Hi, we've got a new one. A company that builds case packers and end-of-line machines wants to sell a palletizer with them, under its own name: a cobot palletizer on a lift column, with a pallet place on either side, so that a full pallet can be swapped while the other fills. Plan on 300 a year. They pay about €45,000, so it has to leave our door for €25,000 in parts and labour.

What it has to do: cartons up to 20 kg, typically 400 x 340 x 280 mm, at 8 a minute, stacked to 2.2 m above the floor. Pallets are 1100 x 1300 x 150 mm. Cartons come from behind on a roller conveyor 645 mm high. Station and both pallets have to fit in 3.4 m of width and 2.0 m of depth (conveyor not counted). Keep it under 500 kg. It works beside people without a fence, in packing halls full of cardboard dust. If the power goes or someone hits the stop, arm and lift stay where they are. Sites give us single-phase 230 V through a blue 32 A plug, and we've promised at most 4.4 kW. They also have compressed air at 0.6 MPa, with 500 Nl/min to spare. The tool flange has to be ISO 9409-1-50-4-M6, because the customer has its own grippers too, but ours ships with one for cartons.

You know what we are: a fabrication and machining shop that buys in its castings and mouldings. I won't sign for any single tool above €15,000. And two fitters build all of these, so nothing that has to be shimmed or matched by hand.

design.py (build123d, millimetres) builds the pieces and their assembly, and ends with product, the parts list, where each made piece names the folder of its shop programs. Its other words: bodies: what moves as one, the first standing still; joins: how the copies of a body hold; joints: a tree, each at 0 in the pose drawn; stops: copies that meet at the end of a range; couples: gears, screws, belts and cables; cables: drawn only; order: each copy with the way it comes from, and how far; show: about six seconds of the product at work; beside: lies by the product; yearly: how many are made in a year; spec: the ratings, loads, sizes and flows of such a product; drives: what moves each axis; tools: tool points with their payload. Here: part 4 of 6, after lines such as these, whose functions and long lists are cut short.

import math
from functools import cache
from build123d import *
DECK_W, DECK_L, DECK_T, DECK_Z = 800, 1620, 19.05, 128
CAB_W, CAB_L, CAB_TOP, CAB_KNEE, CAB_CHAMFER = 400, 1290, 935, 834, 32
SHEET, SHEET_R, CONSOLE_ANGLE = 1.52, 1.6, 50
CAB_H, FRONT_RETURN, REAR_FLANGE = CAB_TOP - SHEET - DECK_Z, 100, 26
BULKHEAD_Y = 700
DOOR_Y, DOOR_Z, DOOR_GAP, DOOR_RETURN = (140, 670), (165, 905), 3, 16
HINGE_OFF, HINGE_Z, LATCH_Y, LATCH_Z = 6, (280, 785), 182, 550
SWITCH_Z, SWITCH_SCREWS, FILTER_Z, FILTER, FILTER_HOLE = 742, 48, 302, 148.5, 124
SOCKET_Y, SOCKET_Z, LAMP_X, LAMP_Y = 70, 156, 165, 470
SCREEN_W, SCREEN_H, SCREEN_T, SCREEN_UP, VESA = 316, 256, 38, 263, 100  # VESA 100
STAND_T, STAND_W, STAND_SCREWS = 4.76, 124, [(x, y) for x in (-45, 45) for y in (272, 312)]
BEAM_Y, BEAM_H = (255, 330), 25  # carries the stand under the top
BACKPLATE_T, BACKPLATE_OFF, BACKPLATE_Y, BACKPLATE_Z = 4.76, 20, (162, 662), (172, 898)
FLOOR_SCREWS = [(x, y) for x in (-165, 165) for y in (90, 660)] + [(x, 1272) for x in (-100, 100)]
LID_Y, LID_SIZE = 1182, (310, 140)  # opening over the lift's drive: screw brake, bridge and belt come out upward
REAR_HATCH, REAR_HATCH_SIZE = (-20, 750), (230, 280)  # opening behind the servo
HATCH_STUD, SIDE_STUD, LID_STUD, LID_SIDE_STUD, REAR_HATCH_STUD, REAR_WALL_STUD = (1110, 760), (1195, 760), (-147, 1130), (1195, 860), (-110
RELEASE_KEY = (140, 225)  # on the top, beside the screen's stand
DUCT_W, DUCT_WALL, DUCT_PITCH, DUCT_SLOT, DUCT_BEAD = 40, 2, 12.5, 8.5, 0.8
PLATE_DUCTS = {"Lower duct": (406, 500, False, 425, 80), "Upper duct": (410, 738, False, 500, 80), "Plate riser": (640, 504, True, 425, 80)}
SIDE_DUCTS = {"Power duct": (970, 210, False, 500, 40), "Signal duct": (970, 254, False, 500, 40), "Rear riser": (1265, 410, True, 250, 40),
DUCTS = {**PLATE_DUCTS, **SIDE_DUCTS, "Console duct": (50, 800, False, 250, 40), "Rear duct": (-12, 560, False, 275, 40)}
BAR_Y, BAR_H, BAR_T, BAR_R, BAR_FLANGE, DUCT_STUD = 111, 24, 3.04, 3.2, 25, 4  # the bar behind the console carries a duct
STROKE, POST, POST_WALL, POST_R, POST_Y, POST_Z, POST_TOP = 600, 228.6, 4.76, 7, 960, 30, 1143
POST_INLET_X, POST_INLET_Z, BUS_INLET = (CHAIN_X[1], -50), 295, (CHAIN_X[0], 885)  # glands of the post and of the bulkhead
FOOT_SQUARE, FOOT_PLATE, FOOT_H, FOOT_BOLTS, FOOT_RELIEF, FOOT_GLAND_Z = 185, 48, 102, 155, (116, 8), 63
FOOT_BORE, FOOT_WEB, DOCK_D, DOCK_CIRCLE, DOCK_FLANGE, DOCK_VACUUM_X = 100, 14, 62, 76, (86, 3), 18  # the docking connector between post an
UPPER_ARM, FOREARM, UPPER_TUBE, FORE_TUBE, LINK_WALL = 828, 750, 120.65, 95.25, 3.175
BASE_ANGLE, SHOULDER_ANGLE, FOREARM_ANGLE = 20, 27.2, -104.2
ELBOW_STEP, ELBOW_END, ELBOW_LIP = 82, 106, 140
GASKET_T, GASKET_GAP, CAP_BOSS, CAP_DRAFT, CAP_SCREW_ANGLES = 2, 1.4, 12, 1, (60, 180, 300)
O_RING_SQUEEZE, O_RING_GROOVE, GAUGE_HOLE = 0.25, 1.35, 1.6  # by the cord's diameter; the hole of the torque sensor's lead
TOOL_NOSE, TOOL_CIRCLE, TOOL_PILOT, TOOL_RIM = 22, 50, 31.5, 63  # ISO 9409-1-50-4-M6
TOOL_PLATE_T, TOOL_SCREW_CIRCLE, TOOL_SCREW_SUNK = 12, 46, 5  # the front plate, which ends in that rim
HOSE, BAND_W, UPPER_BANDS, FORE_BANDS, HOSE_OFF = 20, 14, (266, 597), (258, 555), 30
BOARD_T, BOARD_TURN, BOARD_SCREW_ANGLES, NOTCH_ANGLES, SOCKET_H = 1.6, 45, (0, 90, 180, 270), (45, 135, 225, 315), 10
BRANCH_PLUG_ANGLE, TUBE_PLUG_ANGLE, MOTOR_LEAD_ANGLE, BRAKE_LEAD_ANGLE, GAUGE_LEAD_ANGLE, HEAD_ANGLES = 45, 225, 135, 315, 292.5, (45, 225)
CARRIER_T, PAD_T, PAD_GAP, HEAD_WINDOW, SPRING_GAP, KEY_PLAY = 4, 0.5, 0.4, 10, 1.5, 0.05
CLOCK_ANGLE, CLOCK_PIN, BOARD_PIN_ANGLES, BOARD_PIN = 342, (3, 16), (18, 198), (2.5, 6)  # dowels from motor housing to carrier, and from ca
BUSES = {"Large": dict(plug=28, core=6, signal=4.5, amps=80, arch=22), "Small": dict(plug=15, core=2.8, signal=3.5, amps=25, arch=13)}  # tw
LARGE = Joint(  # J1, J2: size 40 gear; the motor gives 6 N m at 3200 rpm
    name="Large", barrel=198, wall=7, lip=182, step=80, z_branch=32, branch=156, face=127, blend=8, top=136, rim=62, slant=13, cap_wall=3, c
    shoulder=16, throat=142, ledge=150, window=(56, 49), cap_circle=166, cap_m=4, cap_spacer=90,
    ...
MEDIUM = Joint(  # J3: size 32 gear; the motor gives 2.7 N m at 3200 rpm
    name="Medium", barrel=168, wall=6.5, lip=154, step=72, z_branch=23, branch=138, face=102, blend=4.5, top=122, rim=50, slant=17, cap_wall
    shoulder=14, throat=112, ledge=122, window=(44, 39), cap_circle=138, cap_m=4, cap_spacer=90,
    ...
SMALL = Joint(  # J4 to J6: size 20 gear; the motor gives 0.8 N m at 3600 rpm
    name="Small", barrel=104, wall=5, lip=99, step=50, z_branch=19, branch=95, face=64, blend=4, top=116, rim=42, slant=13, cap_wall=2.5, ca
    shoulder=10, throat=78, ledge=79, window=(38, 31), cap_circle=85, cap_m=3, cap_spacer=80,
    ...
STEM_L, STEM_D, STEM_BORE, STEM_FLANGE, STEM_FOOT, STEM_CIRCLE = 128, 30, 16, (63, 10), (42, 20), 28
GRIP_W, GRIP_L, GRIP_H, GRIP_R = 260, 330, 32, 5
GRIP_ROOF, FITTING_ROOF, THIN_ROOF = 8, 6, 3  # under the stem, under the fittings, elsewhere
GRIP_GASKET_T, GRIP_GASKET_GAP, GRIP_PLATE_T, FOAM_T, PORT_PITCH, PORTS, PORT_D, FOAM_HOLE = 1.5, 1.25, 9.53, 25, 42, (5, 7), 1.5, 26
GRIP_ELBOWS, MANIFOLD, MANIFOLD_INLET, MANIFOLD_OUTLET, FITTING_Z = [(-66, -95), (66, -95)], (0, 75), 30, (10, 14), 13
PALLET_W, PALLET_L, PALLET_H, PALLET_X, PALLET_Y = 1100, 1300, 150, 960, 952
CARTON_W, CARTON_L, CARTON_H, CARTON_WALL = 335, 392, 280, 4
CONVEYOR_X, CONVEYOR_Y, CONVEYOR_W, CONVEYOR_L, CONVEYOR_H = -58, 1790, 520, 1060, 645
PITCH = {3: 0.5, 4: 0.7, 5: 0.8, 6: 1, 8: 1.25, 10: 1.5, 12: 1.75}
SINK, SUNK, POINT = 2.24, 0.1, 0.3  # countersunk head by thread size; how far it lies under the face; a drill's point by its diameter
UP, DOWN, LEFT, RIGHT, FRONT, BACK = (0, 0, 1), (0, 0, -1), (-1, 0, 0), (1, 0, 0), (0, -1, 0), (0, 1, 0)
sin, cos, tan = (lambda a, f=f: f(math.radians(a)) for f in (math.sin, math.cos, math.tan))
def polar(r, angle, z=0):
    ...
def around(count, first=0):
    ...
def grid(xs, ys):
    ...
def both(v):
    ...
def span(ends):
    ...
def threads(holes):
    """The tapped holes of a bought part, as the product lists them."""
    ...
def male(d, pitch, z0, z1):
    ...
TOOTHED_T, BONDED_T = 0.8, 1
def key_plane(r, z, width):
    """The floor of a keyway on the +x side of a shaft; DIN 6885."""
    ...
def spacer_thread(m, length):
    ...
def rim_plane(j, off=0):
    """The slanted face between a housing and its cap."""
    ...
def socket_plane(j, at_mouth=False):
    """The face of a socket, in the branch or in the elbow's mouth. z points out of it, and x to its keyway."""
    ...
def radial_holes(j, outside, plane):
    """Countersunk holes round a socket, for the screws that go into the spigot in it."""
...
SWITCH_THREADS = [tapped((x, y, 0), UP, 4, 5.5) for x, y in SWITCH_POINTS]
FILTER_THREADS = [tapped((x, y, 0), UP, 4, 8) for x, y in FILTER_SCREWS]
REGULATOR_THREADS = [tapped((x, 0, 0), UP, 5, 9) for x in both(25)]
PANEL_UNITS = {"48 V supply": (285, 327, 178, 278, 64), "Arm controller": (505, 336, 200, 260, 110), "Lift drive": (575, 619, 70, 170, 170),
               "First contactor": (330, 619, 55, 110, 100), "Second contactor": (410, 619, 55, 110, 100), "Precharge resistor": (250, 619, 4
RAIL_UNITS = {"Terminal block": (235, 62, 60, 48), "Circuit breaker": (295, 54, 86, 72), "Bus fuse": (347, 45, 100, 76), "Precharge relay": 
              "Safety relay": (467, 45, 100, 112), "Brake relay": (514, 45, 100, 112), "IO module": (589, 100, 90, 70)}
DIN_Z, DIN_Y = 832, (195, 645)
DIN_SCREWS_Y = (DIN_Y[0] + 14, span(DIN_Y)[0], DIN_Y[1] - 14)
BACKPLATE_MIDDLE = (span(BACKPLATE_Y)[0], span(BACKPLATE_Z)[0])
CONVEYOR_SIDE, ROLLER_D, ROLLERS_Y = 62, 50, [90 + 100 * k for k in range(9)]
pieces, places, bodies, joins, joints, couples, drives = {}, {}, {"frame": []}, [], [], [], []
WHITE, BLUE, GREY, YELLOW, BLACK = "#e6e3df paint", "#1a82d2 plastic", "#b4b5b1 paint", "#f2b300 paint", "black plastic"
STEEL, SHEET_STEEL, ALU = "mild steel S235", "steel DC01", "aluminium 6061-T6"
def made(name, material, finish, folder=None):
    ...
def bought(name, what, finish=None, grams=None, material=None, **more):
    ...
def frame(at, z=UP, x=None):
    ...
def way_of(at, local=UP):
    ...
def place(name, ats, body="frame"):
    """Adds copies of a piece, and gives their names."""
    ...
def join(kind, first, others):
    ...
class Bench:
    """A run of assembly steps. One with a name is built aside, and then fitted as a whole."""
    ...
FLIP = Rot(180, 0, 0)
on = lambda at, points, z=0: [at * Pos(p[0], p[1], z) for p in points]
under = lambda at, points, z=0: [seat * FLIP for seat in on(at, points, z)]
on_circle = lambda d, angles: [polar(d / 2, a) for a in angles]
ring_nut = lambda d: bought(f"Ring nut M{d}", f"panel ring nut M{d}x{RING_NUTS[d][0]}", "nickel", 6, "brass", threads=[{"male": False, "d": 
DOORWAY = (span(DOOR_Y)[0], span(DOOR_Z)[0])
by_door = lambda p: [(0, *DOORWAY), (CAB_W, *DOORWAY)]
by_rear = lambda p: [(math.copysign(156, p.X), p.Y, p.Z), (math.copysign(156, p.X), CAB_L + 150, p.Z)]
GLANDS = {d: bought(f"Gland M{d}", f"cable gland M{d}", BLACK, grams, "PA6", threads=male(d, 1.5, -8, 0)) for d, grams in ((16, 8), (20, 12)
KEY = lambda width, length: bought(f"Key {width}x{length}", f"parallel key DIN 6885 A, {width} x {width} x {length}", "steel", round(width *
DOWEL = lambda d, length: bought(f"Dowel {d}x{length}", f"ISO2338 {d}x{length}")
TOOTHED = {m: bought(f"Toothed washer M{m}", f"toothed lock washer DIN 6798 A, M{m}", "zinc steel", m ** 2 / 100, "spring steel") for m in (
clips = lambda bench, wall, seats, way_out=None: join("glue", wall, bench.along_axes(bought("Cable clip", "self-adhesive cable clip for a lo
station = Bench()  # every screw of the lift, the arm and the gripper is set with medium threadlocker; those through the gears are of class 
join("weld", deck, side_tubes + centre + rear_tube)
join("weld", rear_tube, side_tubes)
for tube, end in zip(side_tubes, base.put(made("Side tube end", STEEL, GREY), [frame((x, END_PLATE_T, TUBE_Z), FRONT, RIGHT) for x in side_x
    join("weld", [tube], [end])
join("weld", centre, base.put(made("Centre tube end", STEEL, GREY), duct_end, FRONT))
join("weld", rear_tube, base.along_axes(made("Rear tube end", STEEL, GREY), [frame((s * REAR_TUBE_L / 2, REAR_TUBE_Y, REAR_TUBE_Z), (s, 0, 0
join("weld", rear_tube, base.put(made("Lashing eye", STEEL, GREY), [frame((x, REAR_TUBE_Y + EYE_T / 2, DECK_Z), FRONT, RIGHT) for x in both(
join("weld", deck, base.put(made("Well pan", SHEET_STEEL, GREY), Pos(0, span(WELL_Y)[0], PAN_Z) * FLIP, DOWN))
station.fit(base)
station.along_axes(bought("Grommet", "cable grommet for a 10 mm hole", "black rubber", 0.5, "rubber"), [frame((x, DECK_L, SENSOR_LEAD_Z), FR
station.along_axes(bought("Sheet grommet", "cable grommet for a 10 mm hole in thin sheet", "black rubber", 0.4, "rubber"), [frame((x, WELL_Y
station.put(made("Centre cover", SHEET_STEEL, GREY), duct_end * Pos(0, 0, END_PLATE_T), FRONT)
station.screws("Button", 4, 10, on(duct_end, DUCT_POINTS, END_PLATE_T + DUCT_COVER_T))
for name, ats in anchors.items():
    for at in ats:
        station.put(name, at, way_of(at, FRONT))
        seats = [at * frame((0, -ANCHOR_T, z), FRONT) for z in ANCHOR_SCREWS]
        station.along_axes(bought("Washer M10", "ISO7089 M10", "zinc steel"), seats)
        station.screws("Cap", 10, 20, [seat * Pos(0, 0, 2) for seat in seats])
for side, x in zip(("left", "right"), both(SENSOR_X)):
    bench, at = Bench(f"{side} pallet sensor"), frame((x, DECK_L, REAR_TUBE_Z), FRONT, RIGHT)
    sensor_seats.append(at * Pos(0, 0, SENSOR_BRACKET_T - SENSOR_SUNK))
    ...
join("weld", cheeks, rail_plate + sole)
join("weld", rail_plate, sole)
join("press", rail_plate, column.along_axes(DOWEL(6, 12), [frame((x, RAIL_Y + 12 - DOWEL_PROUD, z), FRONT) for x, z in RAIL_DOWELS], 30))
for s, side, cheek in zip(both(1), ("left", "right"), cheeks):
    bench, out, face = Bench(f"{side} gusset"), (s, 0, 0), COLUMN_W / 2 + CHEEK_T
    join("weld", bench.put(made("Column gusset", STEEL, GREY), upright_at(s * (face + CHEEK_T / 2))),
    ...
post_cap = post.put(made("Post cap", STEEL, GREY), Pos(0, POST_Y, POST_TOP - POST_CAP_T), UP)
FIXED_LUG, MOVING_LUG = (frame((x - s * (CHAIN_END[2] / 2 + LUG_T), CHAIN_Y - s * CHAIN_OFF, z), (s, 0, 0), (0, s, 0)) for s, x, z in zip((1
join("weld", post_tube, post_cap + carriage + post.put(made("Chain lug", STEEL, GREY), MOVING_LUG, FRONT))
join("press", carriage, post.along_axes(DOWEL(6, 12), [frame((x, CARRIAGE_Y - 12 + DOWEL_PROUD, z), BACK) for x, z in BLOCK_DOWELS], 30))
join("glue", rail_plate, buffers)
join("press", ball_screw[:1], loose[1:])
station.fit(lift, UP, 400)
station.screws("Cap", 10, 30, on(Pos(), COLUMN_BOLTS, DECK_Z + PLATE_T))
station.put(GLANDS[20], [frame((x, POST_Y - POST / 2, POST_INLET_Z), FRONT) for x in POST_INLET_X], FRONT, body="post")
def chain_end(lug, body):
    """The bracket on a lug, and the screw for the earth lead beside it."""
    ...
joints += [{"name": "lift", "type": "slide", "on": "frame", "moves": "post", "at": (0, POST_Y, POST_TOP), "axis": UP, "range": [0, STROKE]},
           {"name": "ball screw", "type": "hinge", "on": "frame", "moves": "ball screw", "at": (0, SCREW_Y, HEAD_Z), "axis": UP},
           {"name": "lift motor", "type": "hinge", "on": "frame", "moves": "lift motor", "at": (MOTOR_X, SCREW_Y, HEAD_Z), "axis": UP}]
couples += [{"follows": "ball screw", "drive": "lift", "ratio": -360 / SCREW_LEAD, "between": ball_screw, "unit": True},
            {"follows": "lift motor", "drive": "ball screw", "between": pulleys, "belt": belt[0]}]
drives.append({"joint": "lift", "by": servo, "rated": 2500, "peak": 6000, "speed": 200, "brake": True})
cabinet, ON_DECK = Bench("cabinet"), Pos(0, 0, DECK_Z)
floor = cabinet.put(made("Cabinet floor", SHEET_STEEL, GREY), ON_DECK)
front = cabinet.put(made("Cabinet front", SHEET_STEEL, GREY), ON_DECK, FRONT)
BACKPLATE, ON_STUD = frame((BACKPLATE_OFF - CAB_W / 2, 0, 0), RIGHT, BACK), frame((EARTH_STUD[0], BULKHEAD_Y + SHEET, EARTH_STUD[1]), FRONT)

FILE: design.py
def panel(name, at, way, *fasteners):
    """A sheet of the cabinet, with its fasteners pressed in before it is welded."""
    bench = Bench(name.lower())
    sheet = bench.put(made(name, SHEET_STEEL, GREY), at)
    for fastener, seats in fasteners:
        join("press", sheet, bench.along_axes(fastener, seats, 30))
    cabinet.fit(bench, way)
    return sheet


def earth_nut(bench, at, way_out=None):
    """On a stud, whose bare root the toothed washer bites into."""
    bench.along_axes(TOOTHED[6], [at * Pos(0, 0, SHEET)], 30, way_out=way_out)
    bench.along_axes(bought("Nut M6", "ISO4032 M6", "brass"), [at * Pos(0, 0, SHEET + TOOTHED_T)], 30, way_out=way_out)


def earth_stud(bench, sheet, at):
    join("press", sheet, bench.put(EARTH, at, way_of(at, DOWN)))
    earth_nut(bench, at)


def duct(bench, name, at, studs=False, way_out=None):
    """A duct on its screws or studs, and its cover; at lies on the wall under its middle, with x across the wall and y up."""
    upright, length, depth = DUCTS[name][2:]
    at, what = at * Rot(0, 0, 90 * upright), f"{DUCT_W} x {depth}, cut to {length}"
    base = bench.along_axes(bought(name, f"slotted cable duct {what}", "grey plastic", round(length * (depth + DUCT_W) / 290), "PVC"), [at], 45, way_out=way_out)
    seats = [at * Pos(x, 0, DUCT_WALL) for x in duct_screws(name)]
    if studs:
        bench.along_axes(bought("Nut M4", "ISO4032 M4", "zinc steel"), seats, depth + 10, way_out=way_out)
    else:
        bench.screws("Button", 4, 6, seats, way_out=way_out, travel=depth + 10)
    join("snap", base, bench.along_axes(bought(f"{name} cover", f"cover for a cable duct {what}", "grey plastic", round(length / 8), "PVC"), [at], 30, way_out=way_out))


CLINCH_NUT, EARTH, STUD = bought("Clinch nut M5", "CLINCH M5"), bought("Earth stud", "STUD M6x16"), bought("Duct stud", "STUD M4x10")
through_side = lambda s, y, z, out=0: frame((s * (CAB_W / 2 + out), y, z), (-s, 0, 0), (0, -s, 0))  # from the outside inward
LEFT_WALL = frame((SHEET - CAB_W / 2, 0, 0), RIGHT, BACK)
cover_nuts = lambda s: (CLINCH_NUT, [frame((x, CAB_L - SHEET, DECK_Z + z), FRONT) for x, z in COVER_POINTS if x * s > 0] + [frame((s * (CAB_W / 2 - SHEET), y, z), (-s, 0, 0)) for y, z in HATCH_POINTS])
bulkhead = panel("Bulkhead", frame((0, BULKHEAD_Y + SHEET, DECK_Z + SHEET + BULKHEAD_H / 2), FRONT, RIGHT), UP, (EARTH, [ON_STUD]))
join("weld", bulkhead, cabinet.put("Chain lug", FIXED_LUG, BACK))
left = panel("Cabinet left side", ON_DECK, LEFT, cover_nuts(-1), (bought("Standoff M6x20", "STANDOFF M6x20"), on(BACKPLATE, BACKPLATE_POINTS, -BACKPLATE_OFF)),
             (EARTH, [through_side(-1, *p) for p in (SIDE_STUD, LID_SIDE_STUD)]), (STUD, [through_side(-1, *p) for p in duct_points(*SIDE_DUCTS)]))
right = panel("Cabinet right side", ON_DECK, RIGHT, cover_nuts(1), (EARTH, [through_side(1, *SIDE_STUD)]))
ON_BAR = frame((0, BAR_Y, 0), BACK, LEFT)
bar = cabinet.put(made("Duct bar", SHEET_STEEL, GREY), ON_BAR * Pos(0, DUCTS["Console duct"][1], -BAR_T), UP)
door_stop = cabinet.put(made("Door stop", SHEET_STEEL, GREY), Pos(CAB_W / 2, DOOR_Y[0], span(DOOR_Z)[0]), LEFT, 100)
top = panel("Cabinet top", ON_DECK, UP, (CLINCH_NUT, under(Pos(), STAND_SCREWS + LID_POINTS, CAB_TOP - SHEET)))
HINGE_AXIS = (CAB_W / 2 + HINGE_OFF, DOOR_Y[1] - DOOR_GAP / 2)
HINGE = "weld-on lift-off hinge 60 mm"
hinge_pins = cabinet.put(bought("Hinge pin", HINGE, GREY, 25, STEEL), [Pos(*HINGE_AXIS, z) for z in HINGE_Z], RIGHT)
join("weld", left + right, floor + front + bulkhead + top + bar)
join("weld", front, floor + top)
beam = cabinet.put(made("Top beam", SHEET_STEEL, GREY), ON_DECK, DOWN, 100)
join("weld", top, beam)
join("weld", right, door_stop + hinge_pins)
join("glue", top, cabinet.put(made("Post wiper", "felt", "black felt"), Pos(0, POST_Y, CAB_TOP - SHEET - 3), DOWN, 100))
join("glue", door_stop, cabinet.put(bought("Door seal", "self-adhesive foam strip 12 x 3", "black foam", 4, "foam"), Pos(CAB_W / 2, DOOR_Y[0], span(DOOR_Z)[0]), RIGHT))
cabinet.along_axes(bought("Window grommet", "frame grommet 80 x 280", "black rubber", 18, "rubber"), [frame((x, BULKHEAD_Y, z), FRONT, RIGHT) for x, z, *_ in (LEFT_WAY, RIGHT_WAY)], 30)
by_left_rear = lambda p: [(-60, p.Y, p.Z), (-60, CAB_L + 400, p.Z)]
for name in ("Power duct", "Signal duct", "Rear riser"):
    duct(cabinet, name, LEFT_WALL * Pos(*DUCTS[name][:2], 0), True, by_left_rear)
for s, point in ((-1, SIDE_STUD), (-1, LID_SIDE_STUD), (1, SIDE_STUD)):
    earth_nut(cabinet, through_side(s, *point), by_left_rear)
BUS_CLIP_X, LAMP_CLIPS_X = 0, (-50, 100)
clips(cabinet, left, [frame((SHEET - CAB_W / 2, DUCTS["Rear riser"][0], z), RIGHT, UP) for z in (660, 800)], by_left_rear)
clips(cabinet, right, [frame((CAB_W / 2 - SHEET, y, VACUUM_INLET[1]), LEFT, BACK) for y in (900, 1100)], by_left_rear)
clips(cabinet, bulkhead, [frame((BUS_CLIP_X, BULKHEAD_Y, z), FRONT, UP) for z in (540, 720)], by_door)
clips(cabinet, floor, [frame((0, SOCKET_Y, DECK_Z + SHEET), UP, RIGHT)], by_door)
station.fit(cabinet, UP, 1200)
by_nearest = lambda p: (by_door if p.Y < BULKHEAD_Y else by_rear)(p)
station.along_axes(TOOTHED[8], on(ON_DECK, FLOOR_SCREWS, SHEET), 40, way_out=by_nearest)  # they bite through the coat, and earth the base
station.screws("Cap", 8, 20, on(ON_DECK, FLOOR_SCREWS, SHEET + TOOTHED_T), way_out=by_nearest, travel=40)
earth_nut(station, ON_STUD, by_door)
ON_BULKHEAD = frame((BUS_INLET[0], BULKHEAD_Y, BUS_INLET[1]), FRONT)
station.along_axes(GLANDS[20], [ON_BULKHEAD], 30, way_out=by_door)
station.along_axes(ring_nut(20), [ON_BULKHEAD * Pos(0, 0, -SHEET) * FLIP], 30, way_out=by_rear)
CHAIN_EARTH = chain_end(FIXED_LUG, "frame")

ON_CONSOLE, ON_FRONT = ON_DECK * SCREEN.location, frame((0, 0, 0), FRONT, RIGHT)
LEGEND, over_bar = "legend holder with label, 22 mm", lambda p: [(p.X, 200, 850), *by_door(p)]
for name, what, finish in (("Blue button", "illuminated push button 22 mm, blue, 24 V", "#1236b0 plastic"), ("Red button", "illuminated push button 22 mm, red, 24 V", "#d8142c plastic"),
                           ("Green button", "illuminated push button 22 mm, green, 24 V", "#0f9a68 plastic")):
    seats = on(ON_CONSOLE, BUTTON_POINTS[name])
    for seat in seats:
        station.step(place(bought("Legend holder", LEGEND, BLACK, 3, "ABS"), seat) + place(bought("Legend plate", LEGEND, "white plastic", 1, "ABS"), seat * Pos(0, 22.5, LEGEND_T)), way_of(seat))
    station.panel_part(bought(name, what, finish, 35, "PC", threads=male(22, 1.5, -14, 0)), [seat * Pos(0, 0, LEGEND_T) for seat in seats], ring_nut(22), SHEET + LEGEND_T, over_bar)
stop_seat = on(ON_CONSOLE, BUTTON_POINTS["Stop button"])
station.along_axes(bought("Stop collar", "emergency stop collar 22 mm", "#f2b300 plastic", 4, "ABS"), stop_seat)
station.panel_part(bought("Stop button", "emergency stop button 40 mm, two NC contacts, 24 V", "#d0202e plastic", 60, "PC", threads=male(22, 1.5, -14, 0)), [stop_seat[0] * Pos(0, 0, LEGEND_T)], ring_nut(22), SHEET + LEGEND_T, over_bar)
LAMP = "three-colour dome lamp with buzzer, 24 V 1 W"
for x in both(LAMP_X):
    seat = Pos(x, LAMP_Y, CAB_TOP)
    station.step(place(bought("Lamp base", LAMP, BLACK, 50, "PC", threads=male(22, 1.5, -22, 0)), seat) + place(bought("Lamp dome", LAMP, "white plastic", 15, "PC"), seat), UP)
    station.along_axes(ring_nut(22), [seat * Pos(0, 0, -SHEET) * FLIP], 40, way_out=by_door)
station.panel_part(bought("Scanner socket", "panel socket M16 with bridging plug, for an optional safety scanner", BLACK, 20, "PA6", threads=male(16, 1.5, -16, 0)),
                   [frame((s * CAB_W / 2, SOCKET_Y, SOCKET_Z), (s, 0, 0)) for s in both(1)], ring_nut(16), way_out=by_door)
MAIN_SWITCH, ON_SWITCH = "main switch 230 V 25 A, two poles, door mounted", ON_FRONT * Pos(0, SWITCH_Z, 0)
station.step(place(bought("Switch plate", MAIN_SWITCH, "#c4c4c0 plastic", 30, "PC", threads=threads(SWITCH_THREADS)), ON_SWITCH) + place(bought("Switch knob", MAIN_SWITCH, BLACK, 40, "PA6"), ON_SWITCH), FRONT)
station.along_axes(bought("Switch body", "contact block of the main switch, 230 V 25 A", "grey plastic", 130, "PA6"), [ON_SWITCH * Pos(0, 0, -SHEET - 4)], -60, way_out=by_door)
station.screws("Cap", 4, 10, under(ON_SWITCH, SWITCH_POINTS, -SHEET - 4), way_out=by_door, travel=80)
FAN, ON_FILTER = "louvred filter 148.5 mm, with fan 24 V 5 W at the inlet", ON_FRONT * Pos(0, FILTER_Z, 0)
station.step(place(bought("Air filter", FAN, "#bdbdb9 plastic", 190, "ABS", threads=threads(FILTER_THREADS)), ON_FILTER) + place(bought("Fan", FAN, BLACK, 250, "PBT"), ON_FILTER), FRONT)
station.screws("Cap", 4, 8, under(ON_FILTER, FILTER_SCREWS, -SHEET), way_out=by_door, travel=80)
station.panel_part(GLANDS[16], [Pos(*SCREEN_LEAD, CAB_TOP)], ring_nut(16), way_out=by_door)
duct(station, "Console duct", ON_BAR * Pos(-DUCTS["Console duct"][0], DUCTS["Console duct"][1], 0), way_out=by_door)
duct(station, "Corner duct", LEFT_WALL * Pos(*DUCTS["Corner duct"][:2], 0), True, lambda p: [(0, DOORWAY[0], p.Z), (CAB_W, DOORWAY[0], p.Z)])

electrics, ON_PLATE = Bench("electrics"), BACKPLATE * Pos(0, 0, BACKPLATE_T)
electrics.put(made("Backplate", "aluminium 5052-H32", "aluminium"), BACKPLATE * Pos(*BACKPLATE_MIDDLE, 0))
CONTACTOR = "DC contactor 48 V 80 A, coil 24 V, with one auxiliary and one mirror contact"
for name, what, finish, grams in (("48 V supply", "power supply 230 V to 48 V 3000 W, with fan", "aluminium", 4000), ("Arm controller", "robot controller 24 V 60 W, CAN master with terminator, and 48 V brake chopper", "dark grey paint", 4200),
                                  ("Lift drive", "servo drive 230 V 750 W with safe torque off, 24 V control supply, second encoder input and two brake outputs", BLACK, 1500),
                                  ("Braking resistor", "braking resistor 200 W", "aluminium", 350), ("Precharge resistor", "wirewound resistor 10 ohm 60 W, in an aluminium case", "aluminium", 150),
                                  ("First contactor", CONTACTOR, "dark grey plastic", 600), ("Second contactor", CONTACTOR, "dark grey plastic", 600),
                                  ("Chopper resistor", "braking resistor 1 ohm 200 W", "aluminium", 350)):
    y, z, w, h, _ = PANEL_UNITS[name]
    electrics.put(bought(name, what, finish, grams, "PA6" if what == CONTACTOR else "aluminium"), ON_PLATE * Pos(y, z, 0), RIGHT)
    electrics.screws("Cap", 4, 8, on(ON_PLATE * Pos(y, z, 0), ear_points(w, h), 2))
din_rail = electrics.put(bought("DIN rail", "top-hat rail 35 x 7.5", "zinc steel", 140, "steel"), ON_PLATE * Pos(span(DIN_Y)[0], DIN_Z, 0), RIGHT)
electrics.screws("Button", 4, 6, on(ON_PLATE, [(y, DIN_Z) for y in DIN_SCREWS_Y], 1))
for name, what, finish, grams in (("Terminal block", "terminal blocks with earth terminal, rail clip", "grey plastic", 150), ("Circuit breaker", "circuit breakers 230 V C20 and C6, rail clip", "white plastic", 330),
                                  ("Bus fuse", "fuse holder 48 V with fuses of 63 A and 4 A, rail clip", "dark grey plastic", 220),
                                  ("Precharge relay", "pre-charge relay 48 V 10 A, coil 24 V, force-guided, with voltage monitor, rail clip", "grey plastic", 160),
                                  ("24 V supply", "power supply 230 V to 24 V 240 W, vented case, rail clip", "aluminium", 750),
                                  ("Safety relay", "two-channel safety relay 24 V with instant and delayed contacts, feedback loop and reset, rail clip", "#f2b300 plastic", 350),
                                  ("Brake relay", "safe brake relay 24 V 2 A, two force-guided channels with feedback contacts, for two brakes, rail clip", "#f2b300 plastic", 250), ("IO module", "CAN input and output module 24 V, rail clip", "green plastic", 250)):
    join("clamp", din_rail, electrics.put(bought(name, what, finish, grams, "aluminium" if finish == "aluminium" else "PA6"), ON_PLATE * Pos(RAIL_UNITS[name][0], DIN_Z, 0), BACK, 520))
for name in PLATE_DUCTS:
    duct(electrics, name, ON_PLATE * Pos(*DUCTS[name][:2], 0))
station.fit(electrics, RIGHT, 450)
station.screws("Cap", 6, 12, on(ON_PLATE, BACKPLATE_POINTS))
clips(station, beam, [frame((x, span(BEAM_Y)[0], CAB_TOP - SHEET - BEAM_H), DOWN, BACK) for x in LAMP_CLIPS_X], by_door)

ON_KEY = Pos(*RELEASE_KEY, CAB_TOP)
station.panel_part(bought("Release key", "key switch 22 mm with spring return, two NO and two NC contacts, 48 V 4 A", BLACK, 70, "PC", threads=male(22, 1.5, -14, 0)), [ON_KEY], ring_nut(22), way_out=by_door)
screen, ON_SCREEN, PANEL_PC = Bench("screen"), ON_CONSOLE * Pos(0, SCREEN_UP, 0), "panel PC with 12.1 inch touchscreen, 24 V 25 W"
case, *glass = screen.step(place(bought("Touchscreen", PANEL_PC, "#dfe1ea paint", 2100, "aluminium", threads=threads(SCREEN_THREADS)), ON_SCREEN)
            + place(bought("Screen mask", PANEL_PC, "#0f1838 plastic", 100, "PC"), ON_SCREEN * Pos(0, 0, SCREEN_BEZEL - 2))
            + place(bought("Screen display", PANEL_PC, "#a4b6ea plastic", 220, "PC"), ON_SCREEN * Pos(0, -2, SCREEN_BEZEL - 2)))
join("glue", [case], glass)
screen.put(made("Screen stand", STEEL, GREY), ON_DECK, way_of(ON_SCREEN, DOWN))
screen.screws("Cap", 4, 12, under(ON_SCREEN, VESA_POINTS, SCREEN_BEZEL - SCREEN_T - STAND_T))
station.fit(screen, UP)
station.screws("Cap", 5, 12, on(Pos(), STAND_SCREWS, CAB_TOP + STAND_T))

wall, ON_REAR = Bench("rear wall"), lambda x, z, out=0: frame((x, CAB_L + SHEET + out, z), BACK, LEFT)
through_rear = lambda x, z, out=0: frame((x, CAB_L + SHEET + out, z), FRONT, RIGHT)
wall_sheet = wall.put(made("Rear wall", SHEET_STEEL, GREY), through_rear(0, DECK_Z + CAB_H / 2))
for fastener, points, out in ((bought("Clinch nut M4", "CLINCH M4"), EJECTOR_POINTS, -SHEET), (CLINCH_NUT, INLET_POINTS + REAR_HATCH_POINTS, -SHEET), (STUD, duct_points("Rear duct"), 0)):
    join("press", wall_sheet, wall.along_axes(fastener, [through_rear(*p, out) for p in points], 30))
for point in (COVER_STUD, REAR_WALL_STUD):
    earth_stud(wall, wall_sheet, through_rear(*point))
wall.put(bought("Filter regulator", "air filter regulator G1/4 with gauge", "dark grey plastic", 450, "aluminium", threads=threads(REGULATOR_THREADS)), ON_REAR(*REGULATOR), BACK)
wall.screws("Cap", 5, 8, under(ON_REAR(*REGULATOR), grid(both(25), (0,)), -SHEET))
wall.put(bought("Vacuum ejector", "multistage vacuum ejector 400 Nl/min with valves and vacuum switch 24 V, filter and silencer", BLACK, 900, "aluminium"), ON_REAR(*EJECTOR), BACK)
wall.screws("Cap", 4, 8, [ON_REAR(*p, 2) for p in EJECTOR_POINTS])
wall.put(bought("Mains inlet", "panel inlet IEC 60309, 230 V 32 A, two poles and earth, flange 75 x 75", "#1a55b8 plastic", 170, "PA6"), ON_REAR(*MAINS_INLET), BACK)
wall.screws("Cap", 5, 12, [ON_REAR(*p, INLET_FLANGE[1]) for p in INLET_POINTS])
wall.panel_part(bought("Conveyor socket", "panel socket M16 with plug, eight poles, 24 V", BLACK, 20, "PA6", threads=male(16, 1.5, -16, 0)), [ON_REAR(*CONVEYOR_SOCKET)], ring_nut(16))
for d, point in ((16, EJECTOR_LEAD), (20, VACUUM_INLET)):
    wall.panel_part(GLANDS[d], [ON_REAR(*point)], ring_nut(d))
duct(wall, "Rear duct", through_rear(*DUCTS["Rear duct"][:2], -SHEET), True)


def cover(name, title, at, stud, screws, filtered=False):
    """A cover with its earth stud, screwed over its opening."""
    bench = Bench(title)
    earth_stud(bench, bench.put(made(name, SHEET_STEEL, GREY), at), stud)
    if filtered:
        bench.put("Air filter", ON_REAR(*REAR_HATCH, SHEET), BACK)
        bench.screws("Cap", 4, 8, under(ON_REAR(*REAR_HATCH, SHEET), FILTER_SCREWS, -SHEET))
    station.fit(bench, way_of(screws[0]))
    station.screws("Button", 5, 8, screws)
    return stud


door, ON_DOOR, LATCH = Bench("door", "door"), frame((CAB_W / 2, span(DOOR_Y)[0], span(DOOR_Z)[0]), RIGHT, BACK), "quarter-turn latch with detent, opened by a square key"
leaf = door.put(made("Door", SHEET_STEEL, GREY), ON_DOOR)
join("weld", leaf, door.put(bought("Hinge knuckle", HINGE, GREY, 20, STEEL), [Pos(*HINGE_AXIS, z) for z in HINGE_Z], RIGHT))
ON_LATCH, ON_DOOR_STUD = ON_DOOR * Pos(*LATCH_AT, 0), ON_DOOR * Pos(*DOOR_STUD_AT, 0) * FLIP
earth_stud(door, leaf, ON_DOOR_STUD)
latch = door.step(place(bought("Latch body", LATCH, "chrome", 35, "zinc", threads=male(22, 1.5, 0.1 - LATCH_DEPTH, 0)), ON_LATCH, "door") + place(bought("Latch insert", LATCH, BLACK, 20, "zinc", threads=threads(LATCH_THREAD)), ON_LATCH, "latch"), RIGHT)
door.along_axes(ring_nut(22), [ON_LATCH * Pos(0, 0, -SHEET) * FLIP], 40)
station.fit(door, [(0, 0, 25), (300, 0, 0)])
station.steps[-1]["turn"] = {"at": (*HINGE_AXIS, 0), "axis": UP, "angle": 120}  # it is hung open, and swung shut
by_bulkhead = lambda p: [(p.X, CAB_L + 150, p.Z)]
station.along_axes(bought("Latch cam", "cam for a quarter-turn latch, 8 mm square", "zinc steel", 22, "steel"), [ON_LATCH * Pos(0, 0, -LATCH_DEPTH)], -25, "latch", by_bulkhead)
station.screws("Button", 5, 10, under(ON_LATCH, [(0, 0)], -LATCH_DEPTH - CAM_T), "latch", by_bulkhead, 25)
station.fit(wall, BACK)
station.screws("Button", 5, 8, [ON_REAR(x, DECK_Z + z) for x, z in COVER_POINTS])
straps = [(cover("Rear cover", "rear cover", through_rear(*REAR_HATCH, SHEET), through_rear(*REAR_HATCH_STUD, SHEET), [ON_REAR(*p, SHEET) for p in REAR_HATCH_POINTS], True), through_rear(*REAR_WALL_STUD)),
          (cover("Drive lid", "drive lid", Pos(0, LID_Y, CAB_TOP), Pos(*LID_STUD, CAB_TOP + SHEET) * FLIP, on(Pos(), LID_POINTS, CAB_TOP + SHEET)), through_side(-1, *LID_SIDE_STUD))]
for s, side in zip(both(1), ("left", "right")):
    hatch = frame((s * (CAB_W + SHEET) / 2 - SHEET / 2, *HATCH_MIDDLE), RIGHT, BACK)
    straps.append((cover("Side hatch", f"{side} hatch", hatch, through_side(s, *HATCH_STUD, SHEET), [through_side(s, *p, SHEET) * FLIP for p in HATCH_POINTS]), through_side(s, *SIDE_STUD)))
joints += [{"name": "latch", "type": "hinge", "on": "door", "moves": "latch", "at": (CAB_W / 2, LATCH_Y, LATCH_Z), "axis": RIGHT, "range": [0, 90], "holds_by": latch},
           {"name": "door", "type": "hinge", "on": "frame", "moves": "door", "at": (*HINGE_AXIS, HINGE_Z[0]), "axis": UP, "range": [0, 178], "after": {"latch": 90}, "lifts_off": True}]

# ------------------------------------------------------------------ arm
SIDEWAYS, OUTWARD, UPWARD = Vector(sin(BASE_ANGLE), cos(BASE_ANGLE), 0), Vector(-cos(BASE_ANGLE), sin(BASE_ANGLE), 0), Vector(UP)
in_arm_plane = lambda angle: OUTWARD * cos(angle) + UPWARD * sin(angle)
UPPER_WAY, FORE_WAY = in_arm_plane(SHOULDER_ANGLE), in_arm_plane(FOREARM_ANGLE)
P1 = Vector(0, POST_Y, POST_TOP + FOOT_H + LARGE.out)  # where the branch of each housing meets its axis
P2 = P1 + SIDEWAYS * (LARGE.face + LARGE.out)
P3 = P2 + UPPER_WAY * UPPER_ARM
P_ELBOW = P3 - SIDEWAYS * (MEDIUM.face + MEDIUM.out)
P4 = P_ELBOW + FORE_WAY * FOREARM
P5 = P4 + SIDEWAYS * (SMALL.face + SMALL.out)
P6 = P5 + OUTWARD * (SMALL.face + SMALL.out)
module = lambda j, at, toward_cap, x: frame(at - toward_cap * j.z_branch, toward_cap, x)


def close_housing(bench, j, at, casting, body):
    """Spacers, gasket, cap and its screws."""
    size, points = j.name, on_circle(j.cap_circle, CAP_SCREW_ANGLES)
    spacer = bought(f"Spacer M{j.cap_m}x{j.cap_spacer}", f"hexagon spacer M{j.cap_m} x {j.cap_spacer}, male and female", "nickel", 3 * j.cap_m ** 2 - 15, "brass", threads=male(j.cap_m, PITCH[j.cap_m], -8, 0) + threads(spacer_thread(j.cap_m, j.cap_spacer)))
    bench.along_axes(spacer, on(at, points, j.z_spacer), 110, body)
    join("glue", casting, bench.put(made(f"{size} cap gasket", "foam", "#d8d8d4 rubber"), at * rim_plane(j).location, way_of(at), body=body))
    bench.put(made(f"{size} cap", "ABS", BLUE), at, way_of(at), body=body)
    bench.screws("Button", j.cap_m, 8, on(at, points, j.z_top - CAP_BOSS + 2), body)


def key_pin(bench, j, piece, socket):
    """The pin in a spigot that finds the keyway of its socket."""
    d, length, proud = j.key_pin
    join("press", piece, bench.along_axes(DOWEL(d, length), [socket * frame((j.spigot / 2 + proud - length, 0, -j.spigot_l / 2), RIGHT)], 30))


BEARINGS = {LARGE.main: (6809, 20), SMALL.main: (6805, 11), LARGE.bearing: (6808, 16), MEDIUM.bearing: (6807, 14), SMALL.bearing: (6804, None), LARGE.tube_bearing: (6705, 3.5), MEDIUM.tube_bearing: (6704, 3), SMALL.tube_bearing: (6701, 1.5)}  # code, grams of a ring

def build_joint(name, j, at, socket, fixed, output, about, sense, limits, tool=False, base=False):
    """One joint, ready to fit. socket: where its flange goes; fixed: the link of its housing; output: the link of its flange; sense: whether that is the next link (1) or the one before (-1)."""
    size, rotor, rear, front, out = j.name, f"{name} rotor", way_of(at), way_of(at, DOWN), socket * Pos(0, 0, -j.z_out)
    cartridge, shaft_bench, flange_bench, joint = Bench(f"{name} cartridge", fixed), Bench(f"{name} shaft", rotor), Bench(f"{name} flange", output), Bench(name, fixed)
    by_size = lambda large, medium, small: {"Large": large, "Medium": medium, "Small": small}[size]
    GEAR, MOTOR = f"strain wave reducer size {by_size(40, 32, 20)}, {j.ratio}:1, hat type with crossed roller bearing and torque sensor", f"frameless servo motor {j.stator} mm, 48 V {by_size(2000, 900, 300)} W"
    BRAKE, ENCODER = f"spring-applied brake 48 V, {by_size(8, 4, 1.3)} Nm", "magnetic absolute encoder ring"

    def bearing(bench, sizes, z, inner_body, way):
        code, grams = BEARINGS[sizes]
        clearance = " C3" if sizes in (LARGE.main, MEDIUM.main, SMALL.main) else ""
        what = f"ball bearing {code}-2RS{clearance}, {sizes[0]} x {sizes[1]} x {sizes[2]}" if grams else f"BEARING {code}"
        return bench.step(place(bought(f"Bearing {code} outer", what, "steel", grams), at * Pos(0, 0, z), fixed) + place(bought(f"Bearing {code} inner", what, "steel", grams), at * Pos(0, 0, z), inner_body), way)

    def seal(bench, role, sizes, seat, grams, way):
        """Its lip and its open side face along the seat's z, toward the grease."""
        return bench.put(bought(f"{size} {role} seal", "radial shaft seal {} x {} x {}".format(*sizes), "black rubber", grams, "rubber NBR"), at * seat, way)

    def o_ring(role, sizes, seat, way, body):
        gear_bench.put(bought(f"{size} {role} O-ring", "O-ring {} x {}".format(*sizes), "black rubber", round(sizes[0] * sizes[1] ** 2 / 320, 2), "rubber NBR"), seat * Pos(0, 0, (O_RING_SQUEEZE - 1) * sizes[1]), way, body=body)

    # The shaft runs in two bearings. Each ring of the main one lies between a shoulder and a snap ring; the tail one slides in the shield, against the wave spring.
    case = cartridge.put(made(f"{size} motor housing", ALU, "aluminium"), at)
    stator = cartridge.put(bought(f"{size} stator", MOTOR, "copper", by_size(2400, 880, 300), "steel"), at, rear)
    shaft = shaft_bench.put(made(f"{size} motor shaft", "steel C45", "blackened steel"), at)
    magnets = shaft_bench.put(bought(f"{size} rotor", MOTOR, "steel", by_size(720, 170, 65), "steel"), at, front, 200)
    tail = bearing(shaft_bench, j.bearing, j.z_shield, rotor, rear)
    cartridge.fit(shaft_bench, rear)
    main = bearing(cartridge, j.main, j.z_main, rotor, front)  # pressed in by both rings at once
    for role, d, piece, body in (("shaft", j.main[0], shaft, rotor), ("bore", j.main[1], case, fixed)):
        snap_ring = bought(f"{size} {role} snap ring", f"lugless retaining ring (circlip) for a {d} mm {role}, {j.snap[0]} thick", "blackened steel", round(d * j.snap[0] * j.snap[1] / 42, 1), "spring steel", flexible=True)
        join("snap", piece, cartridge.put(snap_ring, at * Pos(0, 0, j.z_main), front, body=body))
    join("press", case, cartridge.put(DOWEL(*CLOCK_PIN), at * Pos(*polar(j.board_circle / 2, CLOCK_ANGLE, j.z_shield + 3 - CLOCK_SEAT + 0.5)), rear))
    cartridge.put(bought(f"{size} wave spring", f"wave spring washer for a {j.bearing[1]} mm bearing", "steel", by_size(1.4, 1.3, 0.9), "spring steel", flexible=True), at * Pos(0, 0, j.z_shield + j.bearing[2]), rear)
    shield_bench = Bench(f"{name} shield", fixed)
    shield = shield_bench.put(made(f"{size} bearing shield", ALU, "aluminium"), at)
    sleeve = bought(f"{size} lead sleeve", f"insulating bush for a {j.lead[2]:g} mm core", "white plastic", by_size(0.1, 0.08, 0.05), "PA6")
    join("glue", shield, shield_bench.put(sleeve, [at * Pos(*beside_axis(j.lead[0], side, MOTOR_LEAD_ANGLE, j.z_shield)) for side in phase_sides(j)], rear))
    cartridge.fit(shield_bench, rear)
    cartridge.screws("Cap", j.small_m, 4 * j.small_m, on(at, on_circle(j.board_circle, NOTCH_ANGLES), j.z_register))
    key = lambda z: cartridge.put(KEY(*j.key), at * key_plane(j.cam_seat / 2, z, j.key[0]).location, way_of(at, RIGHT), 8, rotor)
    key(j.z_keys[1])
    cartridge.step(place(bought(f"{size} brake", BRAKE, "blackened steel", by_size(950, 380, 150), "steel"), at, fixed) + place(bought(f"{size} brake disc", BRAKE, "steel", by_size(110, 45, 20), "steel"), at, rotor), rear)
    cartridge.screws("Button", j.small_m, by_size(35, 30, 25), on(at, on_circle(j.brake_circle, BRAKE_ANGLES), j.z_brake + j.brake_h))
    join("glue", shaft, magnets + cartridge.put(bought(f"{size} motor encoder", f"{ENCODER}, {2 * j.tracks[1] + 5:g} mm", "dark grey plastic", by_size(35, 30, 20), "steel"), at, rear, body=rotor))
    shaft_seal = seal(cartridge, "shaft", j.shaft_seal, Pos(0, 0, j.z_seal) * FLIP, by_size(16, 12, 7), front)
    key(j.z_keys[0])
    gear = {part: place(bought(f"{size} {part}", GEAR, finish, grams, "steel", **more), spot, body)[0] for part, finish, grams, spot, body, more in (
        ("roller bearing outer", "steel", by_size(1200, 720, 190), at, fixed, {}), ("flexspline", "steel", by_size(330, 230, 80), at, fixed, {}),
        ("roller bearing inner", "steel", by_size(1550, 1000, 270), out, output, {"threads": threads(roller_threads(j))}), ("circular spline", "blackened steel", by_size(1030, 600, 155), out, output, {}),
        ("wave generator", "steel", by_size(850, 440, 95), at, rotor, {}))}
    gauge = place(bought(f"{size} torque sensor", GEAR, "green plastic", by_size(20, 14, 6), "steel"), at, fixed)  # strain-gauge disc on the flexspline's diaphragm
    gear_bench = Bench(f"{name} gear", fixed)
    gear_bench.step([*gear.values(), *gauge])
    o_ring("flexspline", j.o_rings[0], at * Pos(0, 0, j.z_flex), rear, fixed)
    o_ring("spline", j.o_rings[1], out * Pos(0, 0, j.z_spline) * FLIP, front, output)
    cartridge.fit(gear_bench, front)
    potting = place(bought(f"{size} lead potting", "oil-proof silicone potting compound", "black rubber", 0.01, "silicone"), at * Pos(*polar(j.gauge_lead, GAUGE_LEAD_ANGLE)), fixed)
    cartridge.steps.append({"put": potting, "in_place": "poured"})
    flange = flange_bench.put(made("Tool flange" if tool else "Base flange" if base else f"{size} output flange", "aluminium 7075-T6", "aluminium"), out)
    if not tool and not base:
        key_pin(flange_bench, j, flange, socket)
    join("press", flange, seal(flange_bench, "nose", j.nose_seal, Pos(0, 0, j.z_nose), by_size(7, 6, 2), rear))
    tube = flange_bench.put(made(f"{size} centre tube", ALU, "aluminium"), out, rear)
    cartridge.fit(flange_bench, front)
    cartridge.screws("Cap", *j.out_screw, under(out, on_circle(j.out_circle, gear_angles(j)), j.z_spline - j.web), output)
    output_ring = cartridge.put(bought(f"{size} output encoder", f"{ENCODER}, {2 * j.tracks[0] + 5:g} mm", "dark grey plastic", by_size(20, 17, 12), "steel"), out, rear, body=output)
    join("glue", tube, flange + output_ring + bearing(cartridge, j.tube_bearing, j.z_carrier, output, rear)[1:])
    casting = joint.put(made(f"{size} housing", "aluminium A356", WHITE), at)
    joint.fit(cartridge, front)
    joint.screws("Cap", *j.gear_screw, under(at, on_circle(j.gear_circle, gear_angles(j)), j.z_front))
    join("press", casting, seal(joint, "output", (j.flange, j.gear, j.seal_w), Pos(0, 0, j.z_out + 1), by_size(45, 30, 8), front))

    # The board goes on last, and all its sockets are on its upper face.
    carrier = joint.put(made(f"{size} board carrier", ALU, "aluminium"), at, rear)
    join("press", carrier, joint.put(DOWEL(*BOARD_PIN), on(at, on_circle(j.board_circle, BOARD_PIN_ANGLES), j.z_board + 2 - BOARD_PIN[1] + 0.1), rear))
    joint.put(made(f"{size} thermal pad", "silicone", "#8fb4d8 rubber"), at * Pos(0, 0, j.z_carrier + CARRIER_T), rear)  # ceramic-filled, 3 W/mK
    board_bench, level = Bench(f"{name} board", fixed), at * Pos(0, 0, j.z_board)
    over_board = lambda r, a: level * Rot(0, 0, a) * Pos(r, 0, BOARD_T)
    board = board_bench.put(made(f"{size} drive board", "FR4", "green plastic"), level * Rot(0, 0, BOARD_TURN))
    soldered = board_bench.put(bought("Encoder head", "read head of a magnetic absolute encoder, 3.3 V", BLACK, 0.5, "PBT"), [level * Rot(0, 0, a) * Pos(r, 0, 0) for r, a in zip(j.tracks, HEAD_ANGLES)], front)
    for angle, bus in j.plugs.items():
        last = tool and angle == TUBE_PLUG_ANGLE
        what = ("Bus terminator", "keyed socket and plug with 120 ohm across the CAN pair") if last else (f"{bus} bus plug", f"keyed plug and socket, two poles 48 V {BUSES[bus]['amps']} A and five poles 4 A")
        soldered += board_bench.put(bought(*what, "#f2b300 plastic", BUSES[bus]["amps"] / 10, "PA6"), over_board(j.socket_r, angle), rear)
    soldered += board_bench.put(bought(f"{size} motor plug", f"keyed plug and socket, three poles, {by_size(60, 35, 15)} A", "#f2b300 plastic", by_size(8, 3, 1), "PA6"), over_board(j.phase_r, MOTOR_LEAD_ANGLE), rear)
    soldered += board_bench.put(bought("Signal plug", "keyed plug and socket, four poles, 1 A", "white plastic", 0.2, "PA6"), [over_board(j.signal_r, a) for a in (BRAKE_LEAD_ANGLE, GAUGE_LEAD_ANGLE)], rear)
    joint.fit(board_bench, rear)
    joint.screws("Cap", j.small_m, by_size(55, 55, 45), on(level, on_circle(j.board_circle, BOARD_SCREW_ANGLES), BOARD_T))
    if not tool:
        join("glue", tube, joint.along_axes(bought(f"{size} tube bush", f"edge bush for a {j.tube[0]:g} mm tube", "white plastic", 0.5, "PA6"), [out * Pos(0, 0, j.z_board + 3), out * Pos(0, 0, j.z_tube) * FLIP], 60, output))
    join("glue", case, stator + potting)
    join("press", case, shaft_seal + main[:1])
    join("press", shaft, [main[1], tail[1]])
    join("glue", shaft, [gear["wave generator"]])
    join("solder", board, soldered)
    axis, point = tuple(about), tuple(at.position)
    joints.append({"name": name, "type": "hinge", "on": fixed if sense > 0 else output, "moves": output if sense > 0 else fixed, "at": point, "axis": axis, "range": limits})
    joints.append({"name": rotor, "type": "hinge", "on": fixed, "moves": rotor, "at": point, "axis": axis})
    couples.append({"follows": rotor, "drive": name, "ratio": sense * (j.ratio + 1), "between": [gear["wave generator"], gear["circular spline" if sense > 0 else "flexspline"]], "unit": True})
    drives.append({"joint": name, "by": stator + magnets, "rated": j.rated, "peak": j.peak, "speed": j.speed, "brake": True})
    housings.append((j, at, casting, fixed))
    modules.append((j, at, fixed, output))
    return joint


def build_link(name, body, way, tube, tube_at, ends):
    """A tube bonded and pinned between its two ends, with its hose holders."""
    bench, (d, spots, side) = Bench(name, body), tube[1:]
    middle = bench.put(made(tube[0], ALU, WHITE), tube_at)
    HOLDER = "hose holder with worm-drive band clamp"
    for s in spots:
        at = frame(tube_at.position + way * s, way, side)
        band = bench.step(place(bought(f"{tube[0][:-5]} band", HOLDER, "stainless steel", 45, "stainless steel"), at, body)
                          + place(bought("Hose holder", HOLDER, BLACK, 14, "PA6"), at * Pos(d / 2 + HOSE_OFF, 0, 0), body), way, 700)
        join("clamp", middle, band[:1])
    for (end, at), sign in zip(ends, both(1)):
        j, _, _, pin, length = CROSS_PINS[end]
        piece = bench.put(made(end, ALU, WHITE), at, way * sign)
        seats = [at * frame(Vector(h["at"]) + Vector(h["along"]) * (length + 2 * SUNK), -Vector(h["along"])) for h in cross_pin_holes(end)]
        join("glue", middle, piece)
        join("press", piece, bench.along_axes(bought(f"Grooved pin {pin}x{length}", f"grooved pin ISO 8744, {pin} x {length}", WHITE, round(pin ** 2 * length / 162, 1), "steel"), seats, 40))
        key_pin(bench, j, piece, at)
    return bench


housings, modules = [], []
ON_POST = Pos(0, POST_Y, POST_TOP)
join("press", post_cap, station.put(DOWEL(8, 24), on(ON_POST, FOOT_DOWELS, -12), UP, body="post"))
DOCK = "docking connector, two poles 48 V 80 A, five poles 4 A, and a port for 14 mm tube"
station.put(bought("Dock socket", f"{DOCK}: socket", BLACK, 130, "PA6"), ON_POST, UP, body="post")
station.screws("Button", 4, 10, on(ON_POST, DOCK_POINTS, DOCK_FLANGE[1]), "post")
foot_bench, HOSE_OUTLET = Bench("foot", "post"), ON_POST * frame((LARGE.lip / 2, 0, FOOT_GLAND_Z), RIGHT)
join("press", foot_bench.put(made("Arm foot", ALU, WHITE), ON_POST), foot_bench.put(DOWEL(8, 24), ON_POST * Pos(*BASE_DOWEL, FOOT_FLOOR - 12), UP))
foot_bench.put(bought("Dock plug", f"{DOCK}: plug", BLACK, 80, "PA6"), ON_POST, UP)
foot_bench.screws("Cap", 4, 8, on(ON_POST, DOCK_POINTS, FOOT_WEB + DOCK_FLANGE[1]), travel=100)
foot_bench.put(bought("Hose connector", "push-in wall connector M20x1.5, from 14 mm tube to 20 mm vacuum hose", BLACK, 25, "PA6", threads=male(20, 1.5, -8, 0)), HOSE_OUTLET, RIGHT)
H1, H2, H3 = module(LARGE, P1, UPWARD, SIDEWAYS), module(LARGE, P2, SIDEWAYS, UPPER_WAY), module(MEDIUM, P3, SIDEWAYS, -UPPER_WAY)
H_ELBOW, H4, H5, H6 = module(MEDIUM, P_ELBOW, -FORE_WAY, SIDEWAYS), module(SMALL, P4, -SIDEWAYS, -FORE_WAY), module(SMALL, P5, -OUTWARD, -SIDEWAYS), module(SMALL, P6, UPWARD, -OUTWARD)
HOME_1, HOME_2, HOME_3 = 90 - BASE_ANGLE, SHOULDER_ANGLE - 90, FOREARM_ANGLE - SHOULDER_ANGLE
branch_screws = lambda j, at, body: station.sunk(j.radial[1], at, radial_holes(j, j.branch, socket_plane(j)), body)
socket_of = lambda j, at, at_mouth=False: at * socket_plane(j, at_mouth).location

first_joint = build_joint("base", LARGE, H1, ON_POST * Pos(0, 0, FOOT_H) * Rot(0, 0, LARGE.clock), "shoulder", "post", UPWARD, -1, [-180 - HOME_1, 180 - HOME_1], base=True)
first_joint.fit(foot_bench, DOWN)
first_joint.screws("Cap", 8, 45, under(ON_POST, BASE_SCREWS, FOOT_PLATE), "post", travel=110)
station.fit(first_joint, UP)
foot_bolts = on(ON_POST, FOOT_BOLT_POINTS, FOOT_PLATE)
station.screws("Cap", 12, 65, foot_bolts[:3], "post", travel=320)
station.screws("Cap", 12, 65, foot_bolts[3:], "post", lambda p: [p + Vector(p.X, p.Y - POST_Y, 0)], 65.5)
station.fit(build_joint("shoulder", LARGE, H2, socket_of(LARGE, H1), "upper arm", "shoulder", SIDEWAYS, -1, [-180 - HOME_2, 180 - HOME_2]), SIDEWAYS)
branch_screws(LARGE, H1, "shoulder")
station.fit(build_link("upper arm", "upper arm", UPPER_WAY, ("Upper arm tube", UPPER_TUBE, UPPER_BANDS, in_arm_plane(SHOULDER_ANGLE + 90)), frame(P2, UPPER_WAY, SIDEWAYS),
                       [("Shoulder tube end", socket_of(LARGE, H2)), ("Upper tube end", socket_of(MEDIUM, H3))]), UPPER_WAY, 900)
branch_screws(LARGE, H2, "upper arm")
station.fit(build_joint("elbow", MEDIUM, H3, socket_of(MEDIUM, H_ELBOW), "upper arm", "forearm", SIDEWAYS, 1, [-160 - HOME_3, 160 - HOME_3]), UPPER_WAY)
branch_screws(MEDIUM, H3, "upper arm")
forearm = build_link("forearm", "forearm", FORE_WAY, ("Forearm tube", FORE_TUBE, FORE_BANDS, in_arm_plane(FOREARM_ANGLE + 90)), frame(P_ELBOW, FORE_WAY, SIDEWAYS),
                     [("Forearm tube end", socket_of(MEDIUM, H_ELBOW, True)), ("Wrist tube end", socket_of(SMALL, H4))])
elbow = forearm.put(made("Elbow housing", "aluminium A356", WHITE), H_ELBOW, -FORE_WAY)
forearm.sunk(MEDIUM.radial[1], H_ELBOW, radial_holes(MEDIUM, ELBOW_LIP, socket_plane(MEDIUM, True)))
station.fit(forearm, -SIDEWAYS)
branch_screws(MEDIUM, H_ELBOW, "forearm")
housings.append((MEDIUM, H_ELBOW, elbow, "forearm"))
station.fit(build_joint("wrist 1", SMALL, H4, socket_of(SMALL, H5), "forearm", "first wrist", SIDEWAYS, 1, [-180, 180]), FORE_WAY)
branch_screws(SMALL, H4, "forearm")
station.fit(build_joint("wrist 2", SMALL, H5, socket_of(SMALL, H6), "first wrist", "second wrist", OUTWARD, 1, [-180, 180]), SIDEWAYS)
branch_screws(SMALL, H5, "first wrist")
station.fit(build_joint("flange", SMALL, H6, Pos(P6 - UPWARD * SMALL.out), "second wrist", "gripper", UPWARD, 1, [-360, 360], tool=True), OUTWARD)
branch_screws(SMALL, H6, "second wrist")
for j, at, casting, body in housings:
    close_housing(station, j, at, casting, body)

# ------------------------------------------------------------------ gripper
TOOL_FACE = P6 - UPWARD * (SMALL.out + TOOL_NOSE + TOOL_PLATE_T)
ON_GRIPPER = Pos(TOOL_FACE - UPWARD * STEM_L)
GRIP_LOW = ON_GRIPPER * Pos(0, 0, -GRIP_H - GRIP_GASKET_GAP - GRIP_PLATE_T)
join("press", ["Tool flange-1"], station.put(DOWEL(4, 10), Pos(TOOL_FACE) * Pos(-TOOL_SCREW_CIRCLE / 2, 0, TOOL_PLATE_T - 5), DOWN, body="gripper"))
tool_plate = station.put(made("Tool plate", "aluminium 7075-T6", "aluminium"), Pos(TOOL_FACE), DOWN, body="gripper")
station.screws("Cap", 4, 16, under(Pos(TOOL_FACE), TOOL_SCREW_POINTS, TOOL_SCREW_SUNK), "gripper")
join("press", tool_plate, station.put(DOWEL(6, 16), Pos(TOOL_FACE) * Pos(TOOL_CIRCLE / 2, 0, -8), DOWN, body="gripper"))  # m6 in H7, a light drive fit drawn at its plain size
station.put(made("Gripper stem", ALU, "aluminium"), ON_GRIPPER, DOWN, body="gripper")
station.screws("Cap", 6, 20, under(Pos(TOOL_FACE), on_circle(TOOL_CIRCLE, around(4, 45)), -STEM_FLANGE[1]), "gripper", lambda p: [p + (p - TOOL_FACE + UPWARD * (STEM_FLANGE[1] + 30)) * 8])
chamber = Bench("chamber", "gripper")
chamber.put(made("Gripper body", ALU, "#1c1c1e paint"), ON_GRIPPER * Pos(0, 0, -GRIP_H))
ELBOW_SEATS = [ON_GRIPPER * Pos(x, y, 0) for x, y in GRIP_ELBOWS]
chamber.along_axes(bought("Push in elbow", "push-in elbow M10x1 with sealing ring, for 8 mm tube", "nickel", 18, "brass", threads=male(10, 1, -FITTING_ROOF, 0)), ELBOW_SEATS)
chamber.put(bought("Manifold", "swivel manifold M10x1 with sealing ring, one 20 mm inlet and two 8 mm outlets", BLACK, 35, "PA6", threads=male(10, 1, -FITTING_ROOF, 0)), ON_GRIPPER * Pos(*MANIFOLD, 0), UP)
station.fit(chamber, DOWN)
station.along_axes(bought("Bonded seal", "bonded seal M6, steel and NBR", "zinc steel", 0.5, "steel"), under(ON_GRIPPER, on_circle(STEM_CIRCLE, around(4)), -GRIP_ROOF), 40, "gripper")
station.screws("Cap", 6, 20, under(ON_GRIPPER, on_circle(STEM_CIRCLE, around(4)), -GRIP_ROOF - BONDED_T), "gripper")
station.put(made("Gripper gasket", "rubber NBR", "black rubber"), GRIP_LOW * Pos(0, 0, GRIP_PLATE_T), DOWN, body="gripper")
grip_plate = station.put(made("Gripper plate", ALU, "aluminium"), GRIP_LOW, DOWN, body="gripper")
station.sunk(20, GRIP_LOW, GRIP_PLATE_HOLES, "gripper")
FOAM_FACE = GRIP_LOW * Pos(0, 0, -FOAM_T)
join("glue", grip_plate, station.put(made("Foam pad", "foam", "black foam"), FOAM_FACE, DOWN, body="gripper"))

# ------------------------------------------------------------------ pallets, cartons and the infeed conveyor
pallets = station.put(bought("Pallet", "plastic pallet 1100 x 1300", "#1b3fae plastic", 16000, "HDPE", prop=True), [Pos(x, PALLET_Y, 0) for x in both(PALLET_X)], UP, 200)
CARTON = bought("Carton", "carton 392 x 335 x 280, empty", "#c49a74 paint", 550, "card", prop=True)
layer = station.put(CARTON, [Pos(x, y, PALLET_H) for x, y in grid((-1340, -998), (536, 934, 1332))] + [Pos(-616, y, PALLET_H) * Rot(0, 0, 90) for y in (518, 945, 1335)], LEFT, 1200)
joins += [[carton, pallets[0], "rests"] for carton in layer]
station.put(CARTON, FOAM_FACE * Pos(6, 0, -CARTON_H), FRONT, 1500, "gripper")
CONVEYOR, ON_CONVEYOR = "driven roller conveyor with end stop and carton sensor", Pos(CONVEYOR_X, CONVEYOR_Y, 0)
conveyor = station.step(place(bought("Conveyor frame", CONVEYOR, GREY, 22000, "steel", prop=True), ON_CONVEYOR) + place(bought("Conveyor stop", CONVEYOR, "#4a4a4a paint", 1500, "steel", prop=True), ON_CONVEYOR)
                        + place(bought("Conveyor roller", CONVEYOR, "zinc steel", 900, "steel", prop=True), [ON_CONVEYOR * frame((0, y, CONVEYOR_H - 20), RIGHT) for y in ROLLERS_Y]), BACK, 500)


# ================================================================== cables and hoses
def bends(stops, r):
    """A line through corners (body, point), rounded to r or to a corner's own radius: (body, point, way) at both ends of each bend."""
    points = [Vector(stop[1]) for stop in stops]
    ways = [(b - a).normalized() for a, b in zip(points, points[1:])]
    through = [(stops[0][0], points[0], ways[0])]
    for (body, _, *own), corner, before, after in zip(stops[1:], points[1:], ways, ways[1:]):
        back = max([r, *own]) * tan(before.get_angle(after) / 2)
        through += [(body, corner - before * back, before), (body, corner + after * back, after)]
    through.append((stops[-1][0], points[-1], ways[-1]))
    return [stop for stop, last in zip(through, [None] + through) if not last or (stop[1] - last[1]).length > 0.5]


def lay(d, finish, through):
    cables.append({"d": d, "finish": finish, "through": [[body, tuple(p), tuple(way)] for body, p, way in through]})


def rounded(d, stops, finish="black rubber"):
    lay(d, finish, bends(stops, BEND * d))


def bundle(bus, stops):
    """Two power cores and the signal cable, tied together in a triangle."""
    core, signal = BUSES[bus]["core"], BUSES[bus]["signal"]
    half = core / 2 + 0.05
    rise = math.sqrt(((core + signal) / 2 + 0.1) ** 2 - half ** 2)
    strands = ((core, "red rubber", half, -rise / 3), (core, "black rubber", -half, -rise / 3), (signal, "grey rubber", 0, 2 * rise / 3))
    line = bends(stops, max(BEND * d + math.hypot(u, v) for d, _, u, v in strands))
    sides = [Plane((0, 0, 0), z_dir=line[0][2]).x_dir]
    for (_, _, before), (_, _, after) in zip(line, line[1:]):
        sides.append(sides[-1] - (before + after) * (sides[-1].dot(after) / (1 + before.dot(after))))
    for d, finish, u, v in strands:
        lay(d, finish, [(body, p + side * u + way.cross(side) * v, way) for (body, p, way), side in zip(line, sides)])


def hanging(d, stops, finish="black rubber"):
    """A hose that hangs freely through (body, point), and is held straight at (body, point, way)."""
    points = [Vector(stop[1]) for stop in stops]
    free_way = lambda k: (points[k] - points[k - 1]).normalized() + (points[k + 1] - points[k]).normalized()
    lay(d, finish, [(body, p, Vector(way[0] if way else free_way(k)).normalized()) for k, (body, p, *way) in enumerate(stops)])


def wire(d, *points, finish="grey rubber", body="frame"):
    rounded(d, [(body, p) for p in points], finish)


spot = lambda at, *p: (at * Pos(*p)).position


def from_plug(j, angle):
    """The top of a bus plug, and the corner over it."""
    top, bus = j.z_board + BOARD_T + SOCKET_H, BUSES[j.plugs[angle]]
    return [polar(j.socket_r, angle, z) for z in (top, top + bus["arch"])]

def from_tube(j, at, fixed, output):
    """Through a joint's centre tube, from the output to its plug."""
    top, over = from_plug(j, TUBE_PLUG_ANGLE)
    return [(output, spot(at, 0, 0, j.z_out))] + [(fixed, spot(at, *p)) for p in ((0, 0, over[2]), over, top)]


def to_branch(j, at, fixed, output, off=0):
    """From the other plug down beside the motor, and out through the window of the branch."""
    (top, over), beside = from_plug(j, BRANCH_PLUG_ANGLE), (j.motor + j.barrel) / 4 - j.wall / 2
    return [(fixed, spot(at, *p)) for p in (top, over, (beside, 0, over[2]), (beside, 0, j.z_branch + off))]
